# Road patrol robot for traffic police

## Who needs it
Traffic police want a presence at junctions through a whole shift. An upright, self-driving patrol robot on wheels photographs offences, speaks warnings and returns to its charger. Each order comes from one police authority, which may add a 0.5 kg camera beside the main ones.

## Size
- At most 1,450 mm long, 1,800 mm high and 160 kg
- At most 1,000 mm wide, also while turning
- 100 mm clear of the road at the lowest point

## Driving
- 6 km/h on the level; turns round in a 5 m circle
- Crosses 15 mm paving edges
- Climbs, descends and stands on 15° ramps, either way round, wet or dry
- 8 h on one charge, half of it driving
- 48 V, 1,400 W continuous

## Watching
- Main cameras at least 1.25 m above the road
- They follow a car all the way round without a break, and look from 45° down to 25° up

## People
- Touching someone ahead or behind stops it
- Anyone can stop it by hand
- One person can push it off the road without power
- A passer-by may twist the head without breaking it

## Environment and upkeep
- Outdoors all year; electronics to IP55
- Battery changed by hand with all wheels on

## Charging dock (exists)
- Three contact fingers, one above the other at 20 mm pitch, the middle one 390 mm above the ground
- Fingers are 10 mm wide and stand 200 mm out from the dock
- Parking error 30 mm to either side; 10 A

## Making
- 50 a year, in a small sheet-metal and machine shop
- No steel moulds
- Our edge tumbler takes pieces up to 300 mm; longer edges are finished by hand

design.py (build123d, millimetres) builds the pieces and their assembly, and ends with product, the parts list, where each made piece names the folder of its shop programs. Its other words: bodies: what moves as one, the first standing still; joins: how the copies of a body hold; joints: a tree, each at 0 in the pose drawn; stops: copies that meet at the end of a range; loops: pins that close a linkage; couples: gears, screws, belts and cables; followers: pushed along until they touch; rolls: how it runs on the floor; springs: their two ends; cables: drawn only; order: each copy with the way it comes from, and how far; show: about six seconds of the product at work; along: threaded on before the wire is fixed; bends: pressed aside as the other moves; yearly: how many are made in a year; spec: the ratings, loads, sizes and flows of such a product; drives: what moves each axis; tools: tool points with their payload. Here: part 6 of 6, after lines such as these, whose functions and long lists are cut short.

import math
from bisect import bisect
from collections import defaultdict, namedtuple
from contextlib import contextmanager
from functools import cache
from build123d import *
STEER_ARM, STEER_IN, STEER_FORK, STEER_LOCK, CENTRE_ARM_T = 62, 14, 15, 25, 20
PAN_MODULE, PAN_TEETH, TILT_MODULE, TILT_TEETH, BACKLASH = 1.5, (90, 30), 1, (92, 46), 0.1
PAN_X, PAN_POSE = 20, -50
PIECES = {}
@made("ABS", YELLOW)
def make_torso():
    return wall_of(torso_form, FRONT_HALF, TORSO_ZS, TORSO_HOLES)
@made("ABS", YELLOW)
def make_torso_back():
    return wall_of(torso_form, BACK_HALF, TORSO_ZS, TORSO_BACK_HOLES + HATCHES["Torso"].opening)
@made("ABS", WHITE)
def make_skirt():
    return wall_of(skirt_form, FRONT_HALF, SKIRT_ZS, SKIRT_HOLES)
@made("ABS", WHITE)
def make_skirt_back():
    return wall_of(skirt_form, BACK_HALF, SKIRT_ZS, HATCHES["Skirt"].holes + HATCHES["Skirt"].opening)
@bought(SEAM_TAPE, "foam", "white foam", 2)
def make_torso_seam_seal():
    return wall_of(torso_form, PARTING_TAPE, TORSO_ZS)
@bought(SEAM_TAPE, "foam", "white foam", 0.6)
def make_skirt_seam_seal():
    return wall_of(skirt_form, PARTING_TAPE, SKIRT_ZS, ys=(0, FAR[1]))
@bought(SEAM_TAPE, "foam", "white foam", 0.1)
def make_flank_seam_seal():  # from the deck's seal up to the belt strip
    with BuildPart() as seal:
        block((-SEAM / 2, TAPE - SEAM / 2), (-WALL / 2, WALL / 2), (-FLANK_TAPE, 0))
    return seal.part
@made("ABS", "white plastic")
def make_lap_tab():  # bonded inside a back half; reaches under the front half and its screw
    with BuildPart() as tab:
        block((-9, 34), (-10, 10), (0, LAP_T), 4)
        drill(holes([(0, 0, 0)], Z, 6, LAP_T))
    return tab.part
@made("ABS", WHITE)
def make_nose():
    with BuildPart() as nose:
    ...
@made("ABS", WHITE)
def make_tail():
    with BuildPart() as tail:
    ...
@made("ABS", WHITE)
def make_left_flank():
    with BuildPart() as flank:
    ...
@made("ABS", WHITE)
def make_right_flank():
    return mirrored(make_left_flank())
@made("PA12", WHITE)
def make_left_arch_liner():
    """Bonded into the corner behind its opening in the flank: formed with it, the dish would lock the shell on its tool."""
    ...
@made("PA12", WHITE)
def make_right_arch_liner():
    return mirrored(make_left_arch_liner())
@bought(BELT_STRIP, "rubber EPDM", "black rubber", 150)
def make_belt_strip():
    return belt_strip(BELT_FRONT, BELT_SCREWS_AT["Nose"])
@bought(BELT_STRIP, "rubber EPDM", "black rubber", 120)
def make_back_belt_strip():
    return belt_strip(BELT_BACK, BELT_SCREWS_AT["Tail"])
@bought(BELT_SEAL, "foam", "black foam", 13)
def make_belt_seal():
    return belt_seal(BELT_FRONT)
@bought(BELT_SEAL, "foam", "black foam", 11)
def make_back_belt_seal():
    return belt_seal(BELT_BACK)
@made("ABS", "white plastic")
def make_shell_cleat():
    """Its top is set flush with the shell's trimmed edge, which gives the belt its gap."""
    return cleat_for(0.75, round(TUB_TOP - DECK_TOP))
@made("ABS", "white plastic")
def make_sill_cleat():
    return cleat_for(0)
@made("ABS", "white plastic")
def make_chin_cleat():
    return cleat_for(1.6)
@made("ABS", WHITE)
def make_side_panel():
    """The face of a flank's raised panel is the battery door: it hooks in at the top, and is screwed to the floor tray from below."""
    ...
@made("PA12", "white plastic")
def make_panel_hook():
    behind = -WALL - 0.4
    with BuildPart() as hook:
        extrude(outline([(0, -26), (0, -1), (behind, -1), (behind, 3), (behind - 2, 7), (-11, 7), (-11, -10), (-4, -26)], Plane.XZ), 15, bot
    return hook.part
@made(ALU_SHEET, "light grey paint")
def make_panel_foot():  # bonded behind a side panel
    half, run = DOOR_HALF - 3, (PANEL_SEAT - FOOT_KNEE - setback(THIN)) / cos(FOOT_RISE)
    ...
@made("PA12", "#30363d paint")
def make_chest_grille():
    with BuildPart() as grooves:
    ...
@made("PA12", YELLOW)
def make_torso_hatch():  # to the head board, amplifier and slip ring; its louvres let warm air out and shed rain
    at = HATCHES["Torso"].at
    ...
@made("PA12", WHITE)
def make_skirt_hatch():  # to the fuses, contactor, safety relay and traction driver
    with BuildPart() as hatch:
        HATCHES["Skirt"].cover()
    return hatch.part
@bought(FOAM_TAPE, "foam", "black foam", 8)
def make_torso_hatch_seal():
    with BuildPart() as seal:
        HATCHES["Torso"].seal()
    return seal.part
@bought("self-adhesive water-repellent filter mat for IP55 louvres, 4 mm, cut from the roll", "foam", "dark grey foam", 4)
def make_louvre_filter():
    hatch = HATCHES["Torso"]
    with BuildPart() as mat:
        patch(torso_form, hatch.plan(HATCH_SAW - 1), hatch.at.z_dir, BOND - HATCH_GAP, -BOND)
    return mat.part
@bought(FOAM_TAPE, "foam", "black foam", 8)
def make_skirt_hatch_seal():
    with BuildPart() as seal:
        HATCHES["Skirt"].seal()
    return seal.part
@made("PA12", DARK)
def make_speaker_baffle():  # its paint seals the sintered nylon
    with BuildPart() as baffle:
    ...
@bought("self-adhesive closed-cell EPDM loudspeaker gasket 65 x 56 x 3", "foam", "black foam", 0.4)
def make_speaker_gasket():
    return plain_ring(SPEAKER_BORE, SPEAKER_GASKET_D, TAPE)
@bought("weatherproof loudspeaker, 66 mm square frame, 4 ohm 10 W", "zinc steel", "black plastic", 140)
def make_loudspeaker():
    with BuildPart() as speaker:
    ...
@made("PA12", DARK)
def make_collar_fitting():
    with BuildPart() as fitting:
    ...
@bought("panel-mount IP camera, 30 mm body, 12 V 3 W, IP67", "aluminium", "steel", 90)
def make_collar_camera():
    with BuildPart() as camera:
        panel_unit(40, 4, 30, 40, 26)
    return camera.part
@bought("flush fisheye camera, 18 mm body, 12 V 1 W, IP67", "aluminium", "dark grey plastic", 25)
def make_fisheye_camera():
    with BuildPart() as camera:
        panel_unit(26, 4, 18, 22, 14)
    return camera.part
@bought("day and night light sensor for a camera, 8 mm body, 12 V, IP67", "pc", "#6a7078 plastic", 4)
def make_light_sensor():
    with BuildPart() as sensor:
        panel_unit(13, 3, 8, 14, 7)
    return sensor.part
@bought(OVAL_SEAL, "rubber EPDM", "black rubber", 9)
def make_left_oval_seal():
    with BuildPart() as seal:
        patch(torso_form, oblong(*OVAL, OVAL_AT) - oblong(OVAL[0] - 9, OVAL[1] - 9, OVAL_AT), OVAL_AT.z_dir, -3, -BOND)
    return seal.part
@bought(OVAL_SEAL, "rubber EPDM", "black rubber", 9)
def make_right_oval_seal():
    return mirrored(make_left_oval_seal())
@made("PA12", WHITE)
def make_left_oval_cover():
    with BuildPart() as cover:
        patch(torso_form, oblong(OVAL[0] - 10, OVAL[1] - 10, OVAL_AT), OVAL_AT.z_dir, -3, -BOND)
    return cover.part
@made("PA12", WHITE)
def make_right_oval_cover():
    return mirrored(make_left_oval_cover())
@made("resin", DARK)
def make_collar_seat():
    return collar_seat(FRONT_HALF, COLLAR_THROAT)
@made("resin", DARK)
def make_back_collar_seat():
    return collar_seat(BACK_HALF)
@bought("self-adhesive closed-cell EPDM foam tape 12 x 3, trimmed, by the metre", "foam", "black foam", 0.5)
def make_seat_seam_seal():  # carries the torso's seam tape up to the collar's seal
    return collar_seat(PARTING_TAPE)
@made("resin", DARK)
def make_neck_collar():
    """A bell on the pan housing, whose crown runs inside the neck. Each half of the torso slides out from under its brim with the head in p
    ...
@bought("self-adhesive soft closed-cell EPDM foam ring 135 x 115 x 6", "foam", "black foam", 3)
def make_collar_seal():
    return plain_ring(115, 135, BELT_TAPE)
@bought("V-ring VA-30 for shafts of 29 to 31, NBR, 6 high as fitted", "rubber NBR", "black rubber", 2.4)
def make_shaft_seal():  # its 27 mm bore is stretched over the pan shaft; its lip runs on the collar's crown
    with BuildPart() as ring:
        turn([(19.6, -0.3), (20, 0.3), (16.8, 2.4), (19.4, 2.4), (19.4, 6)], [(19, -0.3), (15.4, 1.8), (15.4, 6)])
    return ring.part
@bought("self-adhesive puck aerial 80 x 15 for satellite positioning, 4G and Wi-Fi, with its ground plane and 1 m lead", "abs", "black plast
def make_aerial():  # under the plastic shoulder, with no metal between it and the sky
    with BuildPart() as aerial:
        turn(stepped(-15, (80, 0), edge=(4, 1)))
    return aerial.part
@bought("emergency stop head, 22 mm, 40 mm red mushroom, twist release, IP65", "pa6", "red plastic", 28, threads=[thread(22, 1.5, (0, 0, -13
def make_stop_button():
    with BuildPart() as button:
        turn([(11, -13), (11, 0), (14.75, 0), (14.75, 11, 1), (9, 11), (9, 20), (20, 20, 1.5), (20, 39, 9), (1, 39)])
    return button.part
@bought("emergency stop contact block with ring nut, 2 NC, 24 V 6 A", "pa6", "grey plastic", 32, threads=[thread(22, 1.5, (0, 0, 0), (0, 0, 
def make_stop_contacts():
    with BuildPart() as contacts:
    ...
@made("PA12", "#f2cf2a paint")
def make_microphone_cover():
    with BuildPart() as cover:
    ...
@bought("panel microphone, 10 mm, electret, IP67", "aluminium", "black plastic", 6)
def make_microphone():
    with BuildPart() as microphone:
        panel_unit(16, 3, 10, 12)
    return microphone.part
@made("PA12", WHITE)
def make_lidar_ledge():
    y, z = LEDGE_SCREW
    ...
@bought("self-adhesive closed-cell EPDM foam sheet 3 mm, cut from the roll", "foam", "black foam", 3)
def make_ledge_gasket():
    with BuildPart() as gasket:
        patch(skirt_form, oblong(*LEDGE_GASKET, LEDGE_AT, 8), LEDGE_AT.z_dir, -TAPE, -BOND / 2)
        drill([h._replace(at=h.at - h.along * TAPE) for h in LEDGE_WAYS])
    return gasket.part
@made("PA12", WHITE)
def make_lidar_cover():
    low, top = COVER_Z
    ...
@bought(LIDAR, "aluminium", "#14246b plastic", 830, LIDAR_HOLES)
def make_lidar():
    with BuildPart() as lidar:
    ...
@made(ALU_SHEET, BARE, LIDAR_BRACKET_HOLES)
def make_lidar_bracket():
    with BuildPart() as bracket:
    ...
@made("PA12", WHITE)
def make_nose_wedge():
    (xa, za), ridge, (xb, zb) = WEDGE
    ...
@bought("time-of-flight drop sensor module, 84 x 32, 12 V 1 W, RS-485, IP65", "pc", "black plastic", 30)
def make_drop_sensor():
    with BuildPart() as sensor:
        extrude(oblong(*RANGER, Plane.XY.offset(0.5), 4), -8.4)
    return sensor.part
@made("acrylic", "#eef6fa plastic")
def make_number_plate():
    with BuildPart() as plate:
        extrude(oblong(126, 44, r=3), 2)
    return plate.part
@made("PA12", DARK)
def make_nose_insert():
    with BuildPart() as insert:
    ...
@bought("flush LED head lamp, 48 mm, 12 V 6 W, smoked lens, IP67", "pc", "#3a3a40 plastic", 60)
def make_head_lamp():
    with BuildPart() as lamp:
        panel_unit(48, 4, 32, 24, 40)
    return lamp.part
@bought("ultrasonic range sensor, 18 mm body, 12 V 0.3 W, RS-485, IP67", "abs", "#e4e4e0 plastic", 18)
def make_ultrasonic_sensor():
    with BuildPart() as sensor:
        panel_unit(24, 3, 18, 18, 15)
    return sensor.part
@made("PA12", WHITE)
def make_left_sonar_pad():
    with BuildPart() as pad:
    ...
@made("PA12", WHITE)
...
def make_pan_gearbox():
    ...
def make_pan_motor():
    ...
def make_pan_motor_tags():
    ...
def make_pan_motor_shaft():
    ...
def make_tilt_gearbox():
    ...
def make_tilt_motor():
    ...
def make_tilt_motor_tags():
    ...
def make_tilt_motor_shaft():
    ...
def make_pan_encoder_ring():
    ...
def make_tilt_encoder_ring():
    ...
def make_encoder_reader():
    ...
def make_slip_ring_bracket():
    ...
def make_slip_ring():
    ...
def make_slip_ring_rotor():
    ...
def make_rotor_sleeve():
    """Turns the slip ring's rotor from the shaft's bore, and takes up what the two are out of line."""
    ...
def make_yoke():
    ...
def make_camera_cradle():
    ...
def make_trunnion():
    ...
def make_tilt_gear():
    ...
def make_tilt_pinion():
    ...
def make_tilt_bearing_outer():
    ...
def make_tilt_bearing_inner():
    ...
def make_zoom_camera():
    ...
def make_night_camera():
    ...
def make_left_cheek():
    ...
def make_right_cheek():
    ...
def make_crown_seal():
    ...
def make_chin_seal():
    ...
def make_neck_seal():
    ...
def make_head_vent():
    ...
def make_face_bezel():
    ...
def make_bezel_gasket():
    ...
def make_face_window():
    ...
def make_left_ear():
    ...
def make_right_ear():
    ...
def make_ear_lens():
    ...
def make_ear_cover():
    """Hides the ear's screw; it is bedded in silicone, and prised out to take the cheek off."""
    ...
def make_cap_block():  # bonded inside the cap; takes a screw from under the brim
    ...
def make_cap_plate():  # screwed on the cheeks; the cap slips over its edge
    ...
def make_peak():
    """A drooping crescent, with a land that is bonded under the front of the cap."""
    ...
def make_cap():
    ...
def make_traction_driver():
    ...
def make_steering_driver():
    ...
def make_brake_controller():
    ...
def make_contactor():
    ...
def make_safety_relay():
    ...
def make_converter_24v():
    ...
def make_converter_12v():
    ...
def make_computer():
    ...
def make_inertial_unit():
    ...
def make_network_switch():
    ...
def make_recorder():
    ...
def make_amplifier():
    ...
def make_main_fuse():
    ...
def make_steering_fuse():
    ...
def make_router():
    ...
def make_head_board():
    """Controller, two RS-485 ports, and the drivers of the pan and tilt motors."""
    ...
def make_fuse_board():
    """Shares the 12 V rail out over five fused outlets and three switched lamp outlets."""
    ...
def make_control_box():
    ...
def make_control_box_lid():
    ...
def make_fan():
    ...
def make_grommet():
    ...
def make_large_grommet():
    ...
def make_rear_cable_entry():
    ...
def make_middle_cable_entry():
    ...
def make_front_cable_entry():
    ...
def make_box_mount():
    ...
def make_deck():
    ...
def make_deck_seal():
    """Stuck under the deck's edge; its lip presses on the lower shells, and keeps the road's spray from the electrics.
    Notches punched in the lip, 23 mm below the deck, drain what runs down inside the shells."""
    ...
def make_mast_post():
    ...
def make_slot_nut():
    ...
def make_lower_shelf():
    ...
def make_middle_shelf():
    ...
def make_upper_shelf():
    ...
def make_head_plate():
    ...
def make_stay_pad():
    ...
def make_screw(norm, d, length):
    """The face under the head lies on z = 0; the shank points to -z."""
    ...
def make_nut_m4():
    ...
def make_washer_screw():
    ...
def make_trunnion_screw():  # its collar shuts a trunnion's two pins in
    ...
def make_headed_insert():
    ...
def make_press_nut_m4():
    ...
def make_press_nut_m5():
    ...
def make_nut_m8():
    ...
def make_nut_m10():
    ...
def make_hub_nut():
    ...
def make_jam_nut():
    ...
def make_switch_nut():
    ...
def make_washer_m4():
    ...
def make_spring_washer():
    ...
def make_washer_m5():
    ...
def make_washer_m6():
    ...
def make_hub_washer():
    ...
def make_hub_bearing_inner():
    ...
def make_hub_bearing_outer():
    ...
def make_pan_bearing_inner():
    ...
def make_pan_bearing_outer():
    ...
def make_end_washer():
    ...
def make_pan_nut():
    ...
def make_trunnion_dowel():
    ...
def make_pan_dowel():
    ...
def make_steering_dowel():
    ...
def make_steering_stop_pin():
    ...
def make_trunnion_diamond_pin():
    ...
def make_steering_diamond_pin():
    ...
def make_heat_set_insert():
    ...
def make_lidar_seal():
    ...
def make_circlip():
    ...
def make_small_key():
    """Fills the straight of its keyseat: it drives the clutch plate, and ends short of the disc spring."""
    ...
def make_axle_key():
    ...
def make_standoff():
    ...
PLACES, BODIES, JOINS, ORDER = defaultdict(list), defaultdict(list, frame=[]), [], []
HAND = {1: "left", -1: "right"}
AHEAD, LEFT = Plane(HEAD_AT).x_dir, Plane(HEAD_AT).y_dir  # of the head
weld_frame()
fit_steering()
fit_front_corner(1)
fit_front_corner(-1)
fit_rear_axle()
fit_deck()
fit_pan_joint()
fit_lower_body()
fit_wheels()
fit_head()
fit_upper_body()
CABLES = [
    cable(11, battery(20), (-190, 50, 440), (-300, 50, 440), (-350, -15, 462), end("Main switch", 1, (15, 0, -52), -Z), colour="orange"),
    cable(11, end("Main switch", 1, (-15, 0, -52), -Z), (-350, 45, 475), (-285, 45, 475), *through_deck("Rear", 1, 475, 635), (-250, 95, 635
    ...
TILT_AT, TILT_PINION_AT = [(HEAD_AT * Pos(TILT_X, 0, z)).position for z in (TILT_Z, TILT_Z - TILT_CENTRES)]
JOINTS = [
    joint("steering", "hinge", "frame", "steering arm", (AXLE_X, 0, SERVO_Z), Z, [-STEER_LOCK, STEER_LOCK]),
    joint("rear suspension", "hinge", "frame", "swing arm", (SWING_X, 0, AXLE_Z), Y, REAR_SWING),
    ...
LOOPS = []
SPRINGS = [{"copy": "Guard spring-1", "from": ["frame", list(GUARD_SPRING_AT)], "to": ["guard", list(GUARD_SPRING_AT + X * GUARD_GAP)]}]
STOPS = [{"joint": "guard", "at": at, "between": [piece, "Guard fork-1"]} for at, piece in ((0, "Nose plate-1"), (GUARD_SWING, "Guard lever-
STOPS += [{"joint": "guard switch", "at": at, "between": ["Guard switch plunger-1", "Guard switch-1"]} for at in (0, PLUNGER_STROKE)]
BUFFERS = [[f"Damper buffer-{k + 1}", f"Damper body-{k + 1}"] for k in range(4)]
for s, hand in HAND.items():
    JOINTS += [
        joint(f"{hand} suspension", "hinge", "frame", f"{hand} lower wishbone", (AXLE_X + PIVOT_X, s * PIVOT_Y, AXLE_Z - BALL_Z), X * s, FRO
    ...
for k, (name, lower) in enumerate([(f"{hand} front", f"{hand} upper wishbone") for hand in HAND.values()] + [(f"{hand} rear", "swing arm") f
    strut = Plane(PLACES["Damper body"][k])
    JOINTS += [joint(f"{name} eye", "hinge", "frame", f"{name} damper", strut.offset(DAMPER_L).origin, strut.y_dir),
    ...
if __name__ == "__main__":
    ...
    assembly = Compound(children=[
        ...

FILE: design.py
        *[place * make_guard_plate() for place in PLACES["Guard plate"]],  # Guard plate
        *[place * make_guard_fork() for place in PLACES["Guard fork"]],  # Guard fork
        *[place * make_guard_lever() for place in PLACES["Guard lever"]],  # Guard lever
        *[place * make_guard_spring() for place in PLACES["Guard spring"]],  # Guard spring
        *[place * make_guard_switch() for place in PLACES["Guard switch"]],  # Guard switch
        *[place * make_guard_switch_plunger() for place in PLACES["Guard switch plunger"]],  # Guard switch plunger
        *[place * make_tyre() for place in PLACES["Tyre"]],  # Tyre
        *[place * make_rim() for place in PLACES["Rim"]],  # Rim
        *[place * make_centre_cap() for place in PLACES["Centre cap"]],  # Centre cap
        *[place * make_keel_rail() for place in PLACES["Keel rail"]],  # Keel rail
        *[place * make_top_rail() for place in PLACES["Top rail"]],  # Top rail
        *[place * make_frame_post() for place in PLACES["Frame post"]],  # Frame post
        *[place * make_cross_tube() for place in PLACES["Cross tube"]],  # Cross tube
        *[place * make_plain_cross_tube() for place in PLACES["Plain cross tube"]],  # Plain cross tube
        *[place * make_crush_sleeve() for place in PLACES["Crush sleeve"]],  # Crush sleeve
        *[place * make_cable_tab() for place in PLACES["Cable tab"]],  # Cable tab
        *[place * make_cable_grip() for place in PLACES["Cable grip"]],  # Cable grip
        *[place * make_main_bulkhead() for place in PLACES["Main bulkhead"]],  # Main bulkhead
        *[place * make_front_bulkhead() for place in PLACES["Front bulkhead"]],  # Front bulkhead
        *[place * make_servo_plate() for place in PLACES["Servo plate"]],  # Servo plate
        *[place * make_nose_plate() for place in PLACES["Nose plate"]],  # Nose plate
        *[place * make_nose_stay() for place in PLACES["Nose stay"]],  # Nose stay
        *[place * make_outrigger() for place in PLACES["Outrigger"]],  # Outrigger
        *[place * make_left_dock_bracket() for place in PLACES["Left dock bracket"]],  # Left dock bracket
        *[place * make_right_dock_bracket() for place in PLACES["Right dock bracket"]],  # Right dock bracket
        *[place * make_tower_lug() for place in PLACES["Tower lug"]],  # Tower lug
        *[place * make_wishbone_lug() for place in PLACES["Wishbone lug"]],  # Wishbone lug
        *[place * make_swing_lug() for place in PLACES["Swing lug"]],  # Swing lug
        *[place * make_swing_plate() for place in PLACES["Swing plate"]],  # Swing plate
        *[place * make_pivot_tube() for place in PLACES["Pivot tube"]],  # Pivot tube
        *[place * make_wishbone_plate() for place in PLACES["Wishbone plate"]],  # Wishbone plate
        *[place * make_pivot_pin() for place in PLACES["Pivot pin"]],  # Pivot pin
        *[place * make_swing_pin() for place in PLACES["Swing pin"]],  # Swing pin
        *[place * make_pivot_bush() for place in PLACES["Pivot bush"]],  # Pivot bush
        *[place * make_ball_joint_housing() for place in PLACES["Ball joint housing"]],  # Ball joint housing
        *[place * make_ball_joint_stud() for place in PLACES["Ball joint stud"]],  # Ball joint stud
        *[place * make_rod_end() for place in PLACES["Rod end"]],  # Rod end
        *[place * make_rod_end_ball() for place in PLACES["Rod end ball"]],  # Rod end ball
        *[place * make_ball_spacer() for place in PLACES["Ball spacer"]],  # Ball spacer
        *[place * make_knuckle() for place in PLACES["Knuckle"]],  # Knuckle
        *[place * make_knuckle_arm() for place in PLACES["Knuckle arm"]],  # Knuckle arm
        *[place * make_spindle() for place in PLACES["Spindle"]],  # Spindle
        *[place * make_front_hub() for place in PLACES["Front hub"]],  # Front hub
        *[place * make_rear_hub() for place in PLACES["Rear hub"]],  # Rear hub
        *[place * make_hub_inner_spacer() for place in PLACES["Hub inner spacer"]],  # Hub inner spacer
        *[place * make_hub_outer_spacer() for place in PLACES["Hub outer spacer"]],  # Hub outer spacer
        *[place * make_wheel_brake() for place in PLACES["Wheel brake"]],  # Wheel brake
        *[place * make_wheel_brake_rotor() for place in PLACES["Wheel brake rotor"]],  # Wheel brake rotor
        *[place * make_brake_plate() for place in PLACES["Brake plate"]],  # Brake plate
        *[place * make_damper_body() for place in PLACES["Damper body"]],  # Damper body
        *[place * make_damper_rod() for place in PLACES["Damper rod"]],  # Damper rod
        *[place * make_damper_buffer() for place in PLACES["Damper buffer"]],  # Damper buffer
        *[place * make_damper_spring() for place in PLACES["Damper spring"]],  # Damper spring
        *[place * make_tie_rod() for place in PLACES["Tie rod"]],  # Tie rod
        *[place * make_centre_arm() for place in PLACES["Centre arm"]],  # Centre arm
        *[place * make_steering_servo() for place in PLACES["Steering servo"]],  # Steering servo
        *[place * make_steering_shaft() for place in PLACES["Steering shaft"]],  # Steering shaft
        *[place * make_swing_arm() for place in PLACES["Swing arm"]],  # Swing arm
        *[place * make_swing_cross_tube() for place in PLACES["Swing cross tube"]],  # Swing cross tube
        *[place * make_swing_sleeve() for place in PLACES["Swing sleeve"]],  # Swing sleeve
        *[place * make_axle_pad() for place in PLACES["Axle pad"]],  # Axle pad
        *[place * make_transaxle() for place in PLACES["Transaxle"]],  # Transaxle
        *[place * make_drive_motor() for place in PLACES["Drive motor"]],  # Drive motor
        *[place * make_drive_brake() for place in PLACES["Drive brake"]],  # Drive brake
        *[place * make_drive_encoder() for place in PLACES["Drive encoder"]],  # Drive encoder
        *[place * make_half_shaft() for place in PLACES["Half shaft"]],  # Half shaft
        *[place * make_floor_tray() for place in PLACES["Floor tray"]],  # Floor tray
        *[place * make_clamp_lug() for place in PLACES["Clamp lug"]],  # Clamp lug
        *[place * make_battery_clamp() for place in PLACES["Battery clamp"]],  # Battery clamp
        *[place * make_battery_pad() for place in PLACES["Battery pad"]],  # Battery pad
        *[place * make_battery() for place in PLACES["Battery"]],  # Battery
        *[place * make_pan_housing() for place in PLACES["Pan housing"]],  # Pan housing
        *[place * make_pan_shaft() for place in PLACES["Pan shaft"]],  # Pan shaft
        *[place * make_pan_inner_spacer() for place in PLACES["Pan inner spacer"]],  # Pan inner spacer
        *[place * make_pan_outer_spacer() for place in PLACES["Pan outer spacer"]],  # Pan outer spacer
        *[place * make_pan_gear() for place in PLACES["Pan gear"]],  # Pan gear
        *[place * make_clutch_hub() for place in PLACES["Clutch hub"]],  # Clutch hub
        *[place * make_clutch_plate() for place in PLACES["Clutch plate"]],  # Clutch plate
        *[place * make_clutch_lining() for place in PLACES["Clutch lining"]],  # Clutch lining
        *[place * make_disc_spring() for place in PLACES["Disc spring"]],  # Disc spring
        *[place * make_pan_pinion() for place in PLACES["Pan pinion"]],  # Pan pinion
        *[place * make_neck() for place in PLACES["Neck"]],  # Neck
        *[place * make_pan_gearbox() for place in PLACES["Pan gearbox"]],  # Pan gearbox
        *[place * make_pan_motor() for place in PLACES["Pan motor"]],  # Pan motor
        *[place * make_pan_motor_tags() for place in PLACES["Pan motor tags"]],  # Pan motor tags
        *[place * make_pan_motor_shaft() for place in PLACES["Pan motor shaft"]],  # Pan motor shaft
        *[place * make_tilt_gearbox() for place in PLACES["Tilt gearbox"]],  # Tilt gearbox
        *[place * make_tilt_motor() for place in PLACES["Tilt motor"]],  # Tilt motor
        *[place * make_tilt_motor_tags() for place in PLACES["Tilt motor tags"]],  # Tilt motor tags
        *[place * make_tilt_motor_shaft() for place in PLACES["Tilt motor shaft"]],  # Tilt motor shaft
        *[place * make_pan_encoder_ring() for place in PLACES["Pan encoder ring"]],  # Pan encoder ring
        *[place * make_tilt_encoder_ring() for place in PLACES["Tilt encoder ring"]],  # Tilt encoder ring
        *[place * make_encoder_reader() for place in PLACES["Encoder reader"]],  # Encoder reader
        *[place * make_slip_ring_bracket() for place in PLACES["Slip ring bracket"]],  # Slip ring bracket
        *[place * make_slip_ring() for place in PLACES["Slip ring"]],  # Slip ring
        *[place * make_slip_ring_rotor() for place in PLACES["Slip ring rotor"]],  # Slip ring rotor
        *[place * make_rotor_sleeve() for place in PLACES["Rotor sleeve"]],  # Rotor sleeve
        *[place * make_yoke() for place in PLACES["Yoke"]],  # Yoke
        *[place * make_camera_cradle() for place in PLACES["Camera cradle"]],  # Camera cradle
        *[place * make_trunnion() for place in PLACES["Trunnion"]],  # Trunnion
        *[place * make_tilt_gear() for place in PLACES["Tilt gear"]],  # Tilt gear
        *[place * make_tilt_pinion() for place in PLACES["Tilt pinion"]],  # Tilt pinion
        *[place * make_tilt_bearing_outer() for place in PLACES["Tilt bearing outer"]],  # Tilt bearing outer
        *[place * make_tilt_bearing_inner() for place in PLACES["Tilt bearing inner"]],  # Tilt bearing inner
        *[place * make_zoom_camera() for place in PLACES["Zoom camera"]],  # Zoom camera
        *[place * make_night_camera() for place in PLACES["Night camera"]],  # Night camera
        *[place * make_left_cheek() for place in PLACES["Left cheek"]],  # Left cheek
        *[place * make_right_cheek() for place in PLACES["Right cheek"]],  # Right cheek
        *[place * make_crown_seal() for place in PLACES["Crown seal"]],  # Crown seal
        *[place * make_chin_seal() for place in PLACES["Chin seal"]],  # Chin seal
        *[place * make_neck_seal() for place in PLACES["Neck seal"]],  # Neck seal
        *[place * make_head_vent() for place in PLACES["Head vent"]],  # Head vent
        *[place * make_face_bezel() for place in PLACES["Face bezel"]],  # Face bezel
        *[place * make_bezel_gasket() for place in PLACES["Bezel gasket"]],  # Bezel gasket
        *[place * make_face_window() for place in PLACES["Face window"]],  # Face window
        *[place * make_left_ear() for place in PLACES["Left ear"]],  # Left ear
        *[place * make_right_ear() for place in PLACES["Right ear"]],  # Right ear
        *[place * make_ear_lens() for place in PLACES["Ear lens"]],  # Ear lens
        *[place * make_ear_cover() for place in PLACES["Ear cover"]],  # Ear cover
        *[place * make_cap_block() for place in PLACES["Cap block"]],  # Cap block
        *[place * make_cap_plate() for place in PLACES["Cap plate"]],  # Cap plate
        *[place * make_peak() for place in PLACES["Peak"]],  # Peak
        *[place * make_cap() for place in PLACES["Cap"]],  # Cap
        *[place * make_traction_driver() for place in PLACES["Traction driver"]],  # Traction driver
        *[place * make_steering_driver() for place in PLACES["Steering driver"]],  # Steering driver
        *[place * make_brake_controller() for place in PLACES["Brake controller"]],  # Brake controller
        *[place * make_contactor() for place in PLACES["Contactor"]],  # Contactor
        *[place * make_safety_relay() for place in PLACES["Safety relay"]],  # Safety relay
        *[place * make_converter_24v() for place in PLACES["Converter 24v"]],  # Converter 24v
        *[place * make_converter_12v() for place in PLACES["Converter 12v"]],  # Converter 12v
        *[place * make_computer() for place in PLACES["Computer"]],  # Computer
        *[place * make_inertial_unit() for place in PLACES["Inertial unit"]],  # Inertial unit
        *[place * make_network_switch() for place in PLACES["Network switch"]],  # Network switch
        *[place * make_recorder() for place in PLACES["Recorder"]],  # Recorder
        *[place * make_amplifier() for place in PLACES["Amplifier"]],  # Amplifier
        *[place * make_main_fuse() for place in PLACES["Main fuse"]],  # Main fuse
        *[place * make_steering_fuse() for place in PLACES["Steering fuse"]],  # Steering fuse
        *[place * make_router() for place in PLACES["Router"]],  # Router
        *[place * make_head_board() for place in PLACES["Head board"]],  # Head board
        *[place * make_fuse_board() for place in PLACES["Fuse board"]],  # Fuse board
        *[place * make_control_box() for place in PLACES["Control box"]],  # Control box
        *[place * make_control_box_lid() for place in PLACES["Control box lid"]],  # Control box lid
        *[place * make_fan() for place in PLACES["Fan"]],  # Fan
        *[place * make_grommet() for place in PLACES["Grommet"]],  # Grommet
        *[place * make_large_grommet() for place in PLACES["Large grommet"]],  # Large grommet
        *[place * make_rear_cable_entry() for place in PLACES["Rear cable entry"]],  # Rear cable entry
        *[place * make_middle_cable_entry() for place in PLACES["Middle cable entry"]],  # Middle cable entry
        *[place * make_front_cable_entry() for place in PLACES["Front cable entry"]],  # Front cable entry
        *[place * make_box_mount() for place in PLACES["Box mount"]],  # Box mount
        *[place * make_deck() for place in PLACES["Deck"]],  # Deck
        *[place * make_deck_seal() for place in PLACES["Deck seal"]],  # Deck seal
        *[place * make_mast_post() for place in PLACES["Mast post"]],  # Mast post
        *[place * make_slot_nut() for place in PLACES["Slot nut"]],  # Slot nut
        *[place * make_lower_shelf() for place in PLACES["Lower shelf"]],  # Lower shelf
        *[place * make_middle_shelf() for place in PLACES["Middle shelf"]],  # Middle shelf
        *[place * make_upper_shelf() for place in PLACES["Upper shelf"]],  # Upper shelf
        *[place * make_head_plate() for place in PLACES["Head plate"]],  # Head plate
        *[place * make_stay_pad() for place in PLACES["Stay pad"]],  # Stay pad
        *[place * make_nut_m4() for place in PLACES["Nut m4"]],  # Nut m4
        *[place * make_washer_screw() for place in PLACES["Washer screw"]],  # Washer screw
        *[place * make_trunnion_screw() for place in PLACES["Trunnion screw"]],  # Trunnion screw
        *[place * make_headed_insert() for place in PLACES["Headed insert"]],  # Headed insert
        *[place * make_press_nut_m4() for place in PLACES["Press nut m4"]],  # Press nut m4
        *[place * make_press_nut_m5() for place in PLACES["Press nut m5"]],  # Press nut m5
        *[place * make_nut_m8() for place in PLACES["Nut m8"]],  # Nut m8
        *[place * make_nut_m10() for place in PLACES["Nut m10"]],  # Nut m10
        *[place * make_hub_nut() for place in PLACES["Hub nut"]],  # Hub nut
        *[place * make_jam_nut() for place in PLACES["Jam nut"]],  # Jam nut
        *[place * make_switch_nut() for place in PLACES["Switch nut"]],  # Switch nut
        *[place * make_washer_m4() for place in PLACES["Washer m4"]],  # Washer m4
        *[place * make_spring_washer() for place in PLACES["Spring washer"]],  # Spring washer
        *[place * make_washer_m5() for place in PLACES["Washer m5"]],  # Washer m5
        *[place * make_washer_m6() for place in PLACES["Washer m6"]],  # Washer m6
        *[place * make_hub_washer() for place in PLACES["Hub washer"]],  # Hub washer
        *[place * make_hub_bearing_inner() for place in PLACES["Hub bearing inner"]],  # Hub bearing inner
        *[place * make_hub_bearing_outer() for place in PLACES["Hub bearing outer"]],  # Hub bearing outer
        *[place * make_pan_bearing_inner() for place in PLACES["Pan bearing inner"]],  # Pan bearing inner
        *[place * make_pan_bearing_outer() for place in PLACES["Pan bearing outer"]],  # Pan bearing outer
        *[place * make_end_washer() for place in PLACES["End washer"]],  # End washer
        *[place * make_pan_nut() for place in PLACES["Pan nut"]],  # Pan nut
        *[place * make_trunnion_dowel() for place in PLACES["Trunnion dowel"]],  # Trunnion dowel
        *[place * make_trunnion_diamond_pin() for place in PLACES["Trunnion diamond pin"]],  # Trunnion diamond pin
        *[place * make_pan_dowel() for place in PLACES["Pan dowel"]],  # Pan dowel
        *[place * make_steering_dowel() for place in PLACES["Steering dowel"]],  # Steering dowel
        *[place * make_steering_stop_pin() for place in PLACES["Steering stop pin"]],  # Steering stop pin
        *[place * make_steering_diamond_pin() for place in PLACES["Steering diamond pin"]],  # Steering diamond pin
        *[place * make_heat_set_insert() for place in PLACES["Heat set insert"]],  # Heat set insert
        *[place * make_lidar_seal() for place in PLACES["Lidar seal"]],  # Lidar seal
        *[place * make_circlip() for place in PLACES["Circlip"]],  # Circlip
        *[place * make_small_key() for place in PLACES["Small key"]],  # Small key
        *[place * make_axle_key() for place in PLACES["Axle key"]],  # Axle key
        *[place * make_standoff() for place in PLACES["Standoff"]],  # Standoff
        *[place * make_screw("ISO4762", 4, 12) for place in PLACES["Cap screw M4x12"]],  # Cap screw M4x12
        *[place * make_screw("ISO4762", 5, 30) for place in PLACES["Cap screw M5x30"]],  # Cap screw M5x30
        *[place * make_screw("ISO4762", 6, 12) for place in PLACES["Cap screw M6x12"]],  # Cap screw M6x12

        *[place * make_screw("ISO4762", 10, 35) for place in PLACES["Cap screw M10x35"]],  # Cap screw M10x35
        *[place * make_screw("ISO4762", 8, 25) for place in PLACES["Cap screw M8x25"]],  # Cap screw M8x25
        *[place * make_screw("ISO4762", 10, 45) for place in PLACES["Cap screw M10x45"]],  # Cap screw M10x45
        *[place * make_screw("ISO4762", 8, 50) for place in PLACES["Cap screw M8x50"]],  # Cap screw M8x50
        *[place * make_screw("ISO4762", 8, 45) for place in PLACES["Cap screw M8x45"]],  # Cap screw M8x45
        *[place * make_screw("ISO4762", 5, 20) for place in PLACES["Cap screw M5x20"]],  # Cap screw M5x20
        *[place * make_screw("ISO4762", 5, 12) for place in PLACES["Cap screw M5x12"]],  # Cap screw M5x12
        *[place * make_screw("ISO4762", 8, 20) for place in PLACES["Cap screw M8x20"]],  # Cap screw M8x20
        *[place * make_screw("ISO7380", 4, 10) for place in PLACES["Button screw M4x10"]],  # Button screw M4x10
        *[place * make_screw("ISO7380", 3, 6) for place in PLACES["Button screw M3x6"]],  # Button screw M3x6
        *[place * make_screw("ISO7380", 5, 12) for place in PLACES["Button screw M5x12"]],  # Button screw M5x12
        *[place * make_screw("ISO7380", 4, 8) for place in PLACES["Button screw M4x8"]],  # Button screw M4x8
        *[place * make_screw("ISO7380", 4, 6) for place in PLACES["Button screw M4x6"]],  # Button screw M4x6
        *[place * make_screw("ISO7380", 5, 10) for place in PLACES["Button screw M5x10"]],  # Button screw M5x10
        *[place * make_screw("ISO4026", 4, 6) for place in PLACES["Set screw M4x6"]],  # Set screw M4x6
        *[place * make_screw("ISO4026", 3, 5) for place in PLACES["Set screw M3x5"]],  # Set screw M3x5
        *[place * make_screw("ISO7380", 3, 16) for place in PLACES["Button screw M3x16"]],  # Button screw M3x16
        *[place * make_screw("ISO7380", 5, 8) for place in PLACES["Button screw M5x8"]],  # Button screw M5x8
        *[place * make_screw("ISO4762", 8, 12) for place in PLACES["Cap screw M8x12"]],  # Cap screw M8x12
        *[place * make_screw("ISO7380", 4, 30) for place in PLACES["Button screw M4x30"]],  # Button screw M4x30
        *[place * make_screw("ISO7380", 4, 12) for place in PLACES["Button screw M4x12"]],  # Button screw M4x12
        *[place * make_screw("ISO7380", 5, 30) for place in PLACES["Button screw M5x30"]],  # Button screw M5x30
        *[place * make_screw("ISO4762", 8, 16) for place in PLACES["Cap screw M8x16"]],  # Cap screw M8x16
        *[place * make_screw("ISO4762", 10, 25) for place in PLACES["Cap screw M10x25"]],  # Cap screw M10x25
        *[place * make_screw("ISO7380", 3, 8) for place in PLACES["Button screw M3x8"]],  # Button screw M3x8
        *[place * make_screw("ISO4762", 4, 40) for place in PLACES["Cap screw M4x40"]],  # Cap screw M4x40
        *[place * make_screw("TAPPING", 2.9, 9.5) for place in PLACES["Tapping screw 2.9x9.5"]],  # Tapping screw 2.9x9.5
        *[place * make_screw("TAPPING", 3.9, 13) for place in PLACES["Tapping screw 3.9x13"]],  # Tapping screw 3.9x13
        *[place * make_screw("ISO7380", 4, 16) for place in PLACES["Button screw M4x16"]],  # Button screw M4x16
        *[place * make_screw("ISO7380", 5, 20) for place in PLACES["Button screw M5x20"]],  # Button screw M5x20
        *[place * make_screw("TAPPING", 2.9, 13) for place in PLACES["Tapping screw 2.9x13"]],  # Tapping screw 2.9x13
        *[place * make_screw("ISO4762", 6, 20) for place in PLACES["Cap screw M6x20"]],  # Cap screw M6x20
        *[place * make_screw("ISO4762", 5, 70) for place in PLACES["Cap screw M5x70"]],  # Cap screw M5x70
    ])

product = {
    "name": "Road patrol robot",
    "yearly": 50,
    "pieces": PIECES,
    "bodies": dict(BODIES),
    "joins": JOINS,
    "joints": JOINTS,
    "loops": LOOPS,
    "stops": STOPS,
    "springs": SPRINGS,
    "bends": BUFFERS,
    "followers": [{"joint": "guard switch", "between": ["Guard switch plunger-1", "Guard lever-1"], "toward": -1}],
    "couples": [{"follows": "pan motor", "drive": "pan", "ratio": -PAN_TEETH[0] / PAN_TEETH[1], "between": ["Pan pinion-1", "Pan gear-1"]},
                {"follows": "tilt motor", "drive": "tilt", "ratio": -TILT_TEETH[0] / TILT_TEETH[1], "between": ["Tilt pinion-1", "Tilt gear-1"]}],
    "rolls": {"along": [1, 0, 0], "wheels": [["left front hub", "Tyre-1"], ["right front hub", "Tyre-2"], ["left drive", "Tyre-3"], ["right drive", "Tyre-4"]]},
    "drives": [
        # One motor: 3.2 N m x 32 x 0.85, shared by the differential, against 79 N m on 15 degrees; 94 rpm is 7 km/h. Listed as two drives
        *[{"joint": f"{hand} drive", "by": ["Transaxle-1", f"Half shaft-{k + 1}"], "rated": 43, "peak": 100, "speed": 560, "brake": True, "with": f"{HAND[-s]} drive"}
          for k, (s, hand) in enumerate(HAND.items())],
        # The driver limits the current to 30 N m at the arm, and to 50 N m for two seconds
        {"joint": "steering", "by": ["Steering servo-1", "Steering shaft-1"], "rated": 30, "peak": 50, "speed": 40},
        # The worms of pan and tilt lock themselves, and need no brake
        {"joint": "pan", "by": ["Pan gearbox-1", "Pan motor shaft-1"], "rated": 5, "peak": 8, "speed": 60},
        {"joint": "tilt", "by": ["Tilt gearbox-1", "Tilt motor shaft-1"], "rated": 1.9, "peak": 3, "speed": 30},
    ],
    # The robot carries no load: the payload is an allowance for a further camera
    "tools": [{"on": "Camera cradle-1", "at": list(TILT_AT + AHEAD * 65), "payload_kg": 0.5}],
    "cables": CABLES,
    "order": ORDER,
    "show": [{"move": {"roll": 700, "pan": -PAN_POSE}, "seconds": 1.5}, {"move": {"steering": STEER_LOCK, "pan": 120}, "seconds": 1},
             {"move": {"steering": -STEER_LOCK, "pan": -70, "tilt": 25}, "seconds": 2}, {"light": True, "seconds": 0.5},
             {"move": {"steering": 0, "pan": 0, "tilt": -45}, "seconds": 1}, {"move": {"roll": 1400, "tilt": 0}, "seconds": 1.5}],
    # IP55 holds for the sealed room above the deck; what lies under it is open to the road, and is bought as IP65
    "spec": {"grams": 130000, "volts": 48, "watts": 1400, "ip": 55, "run_hours": 8},
}
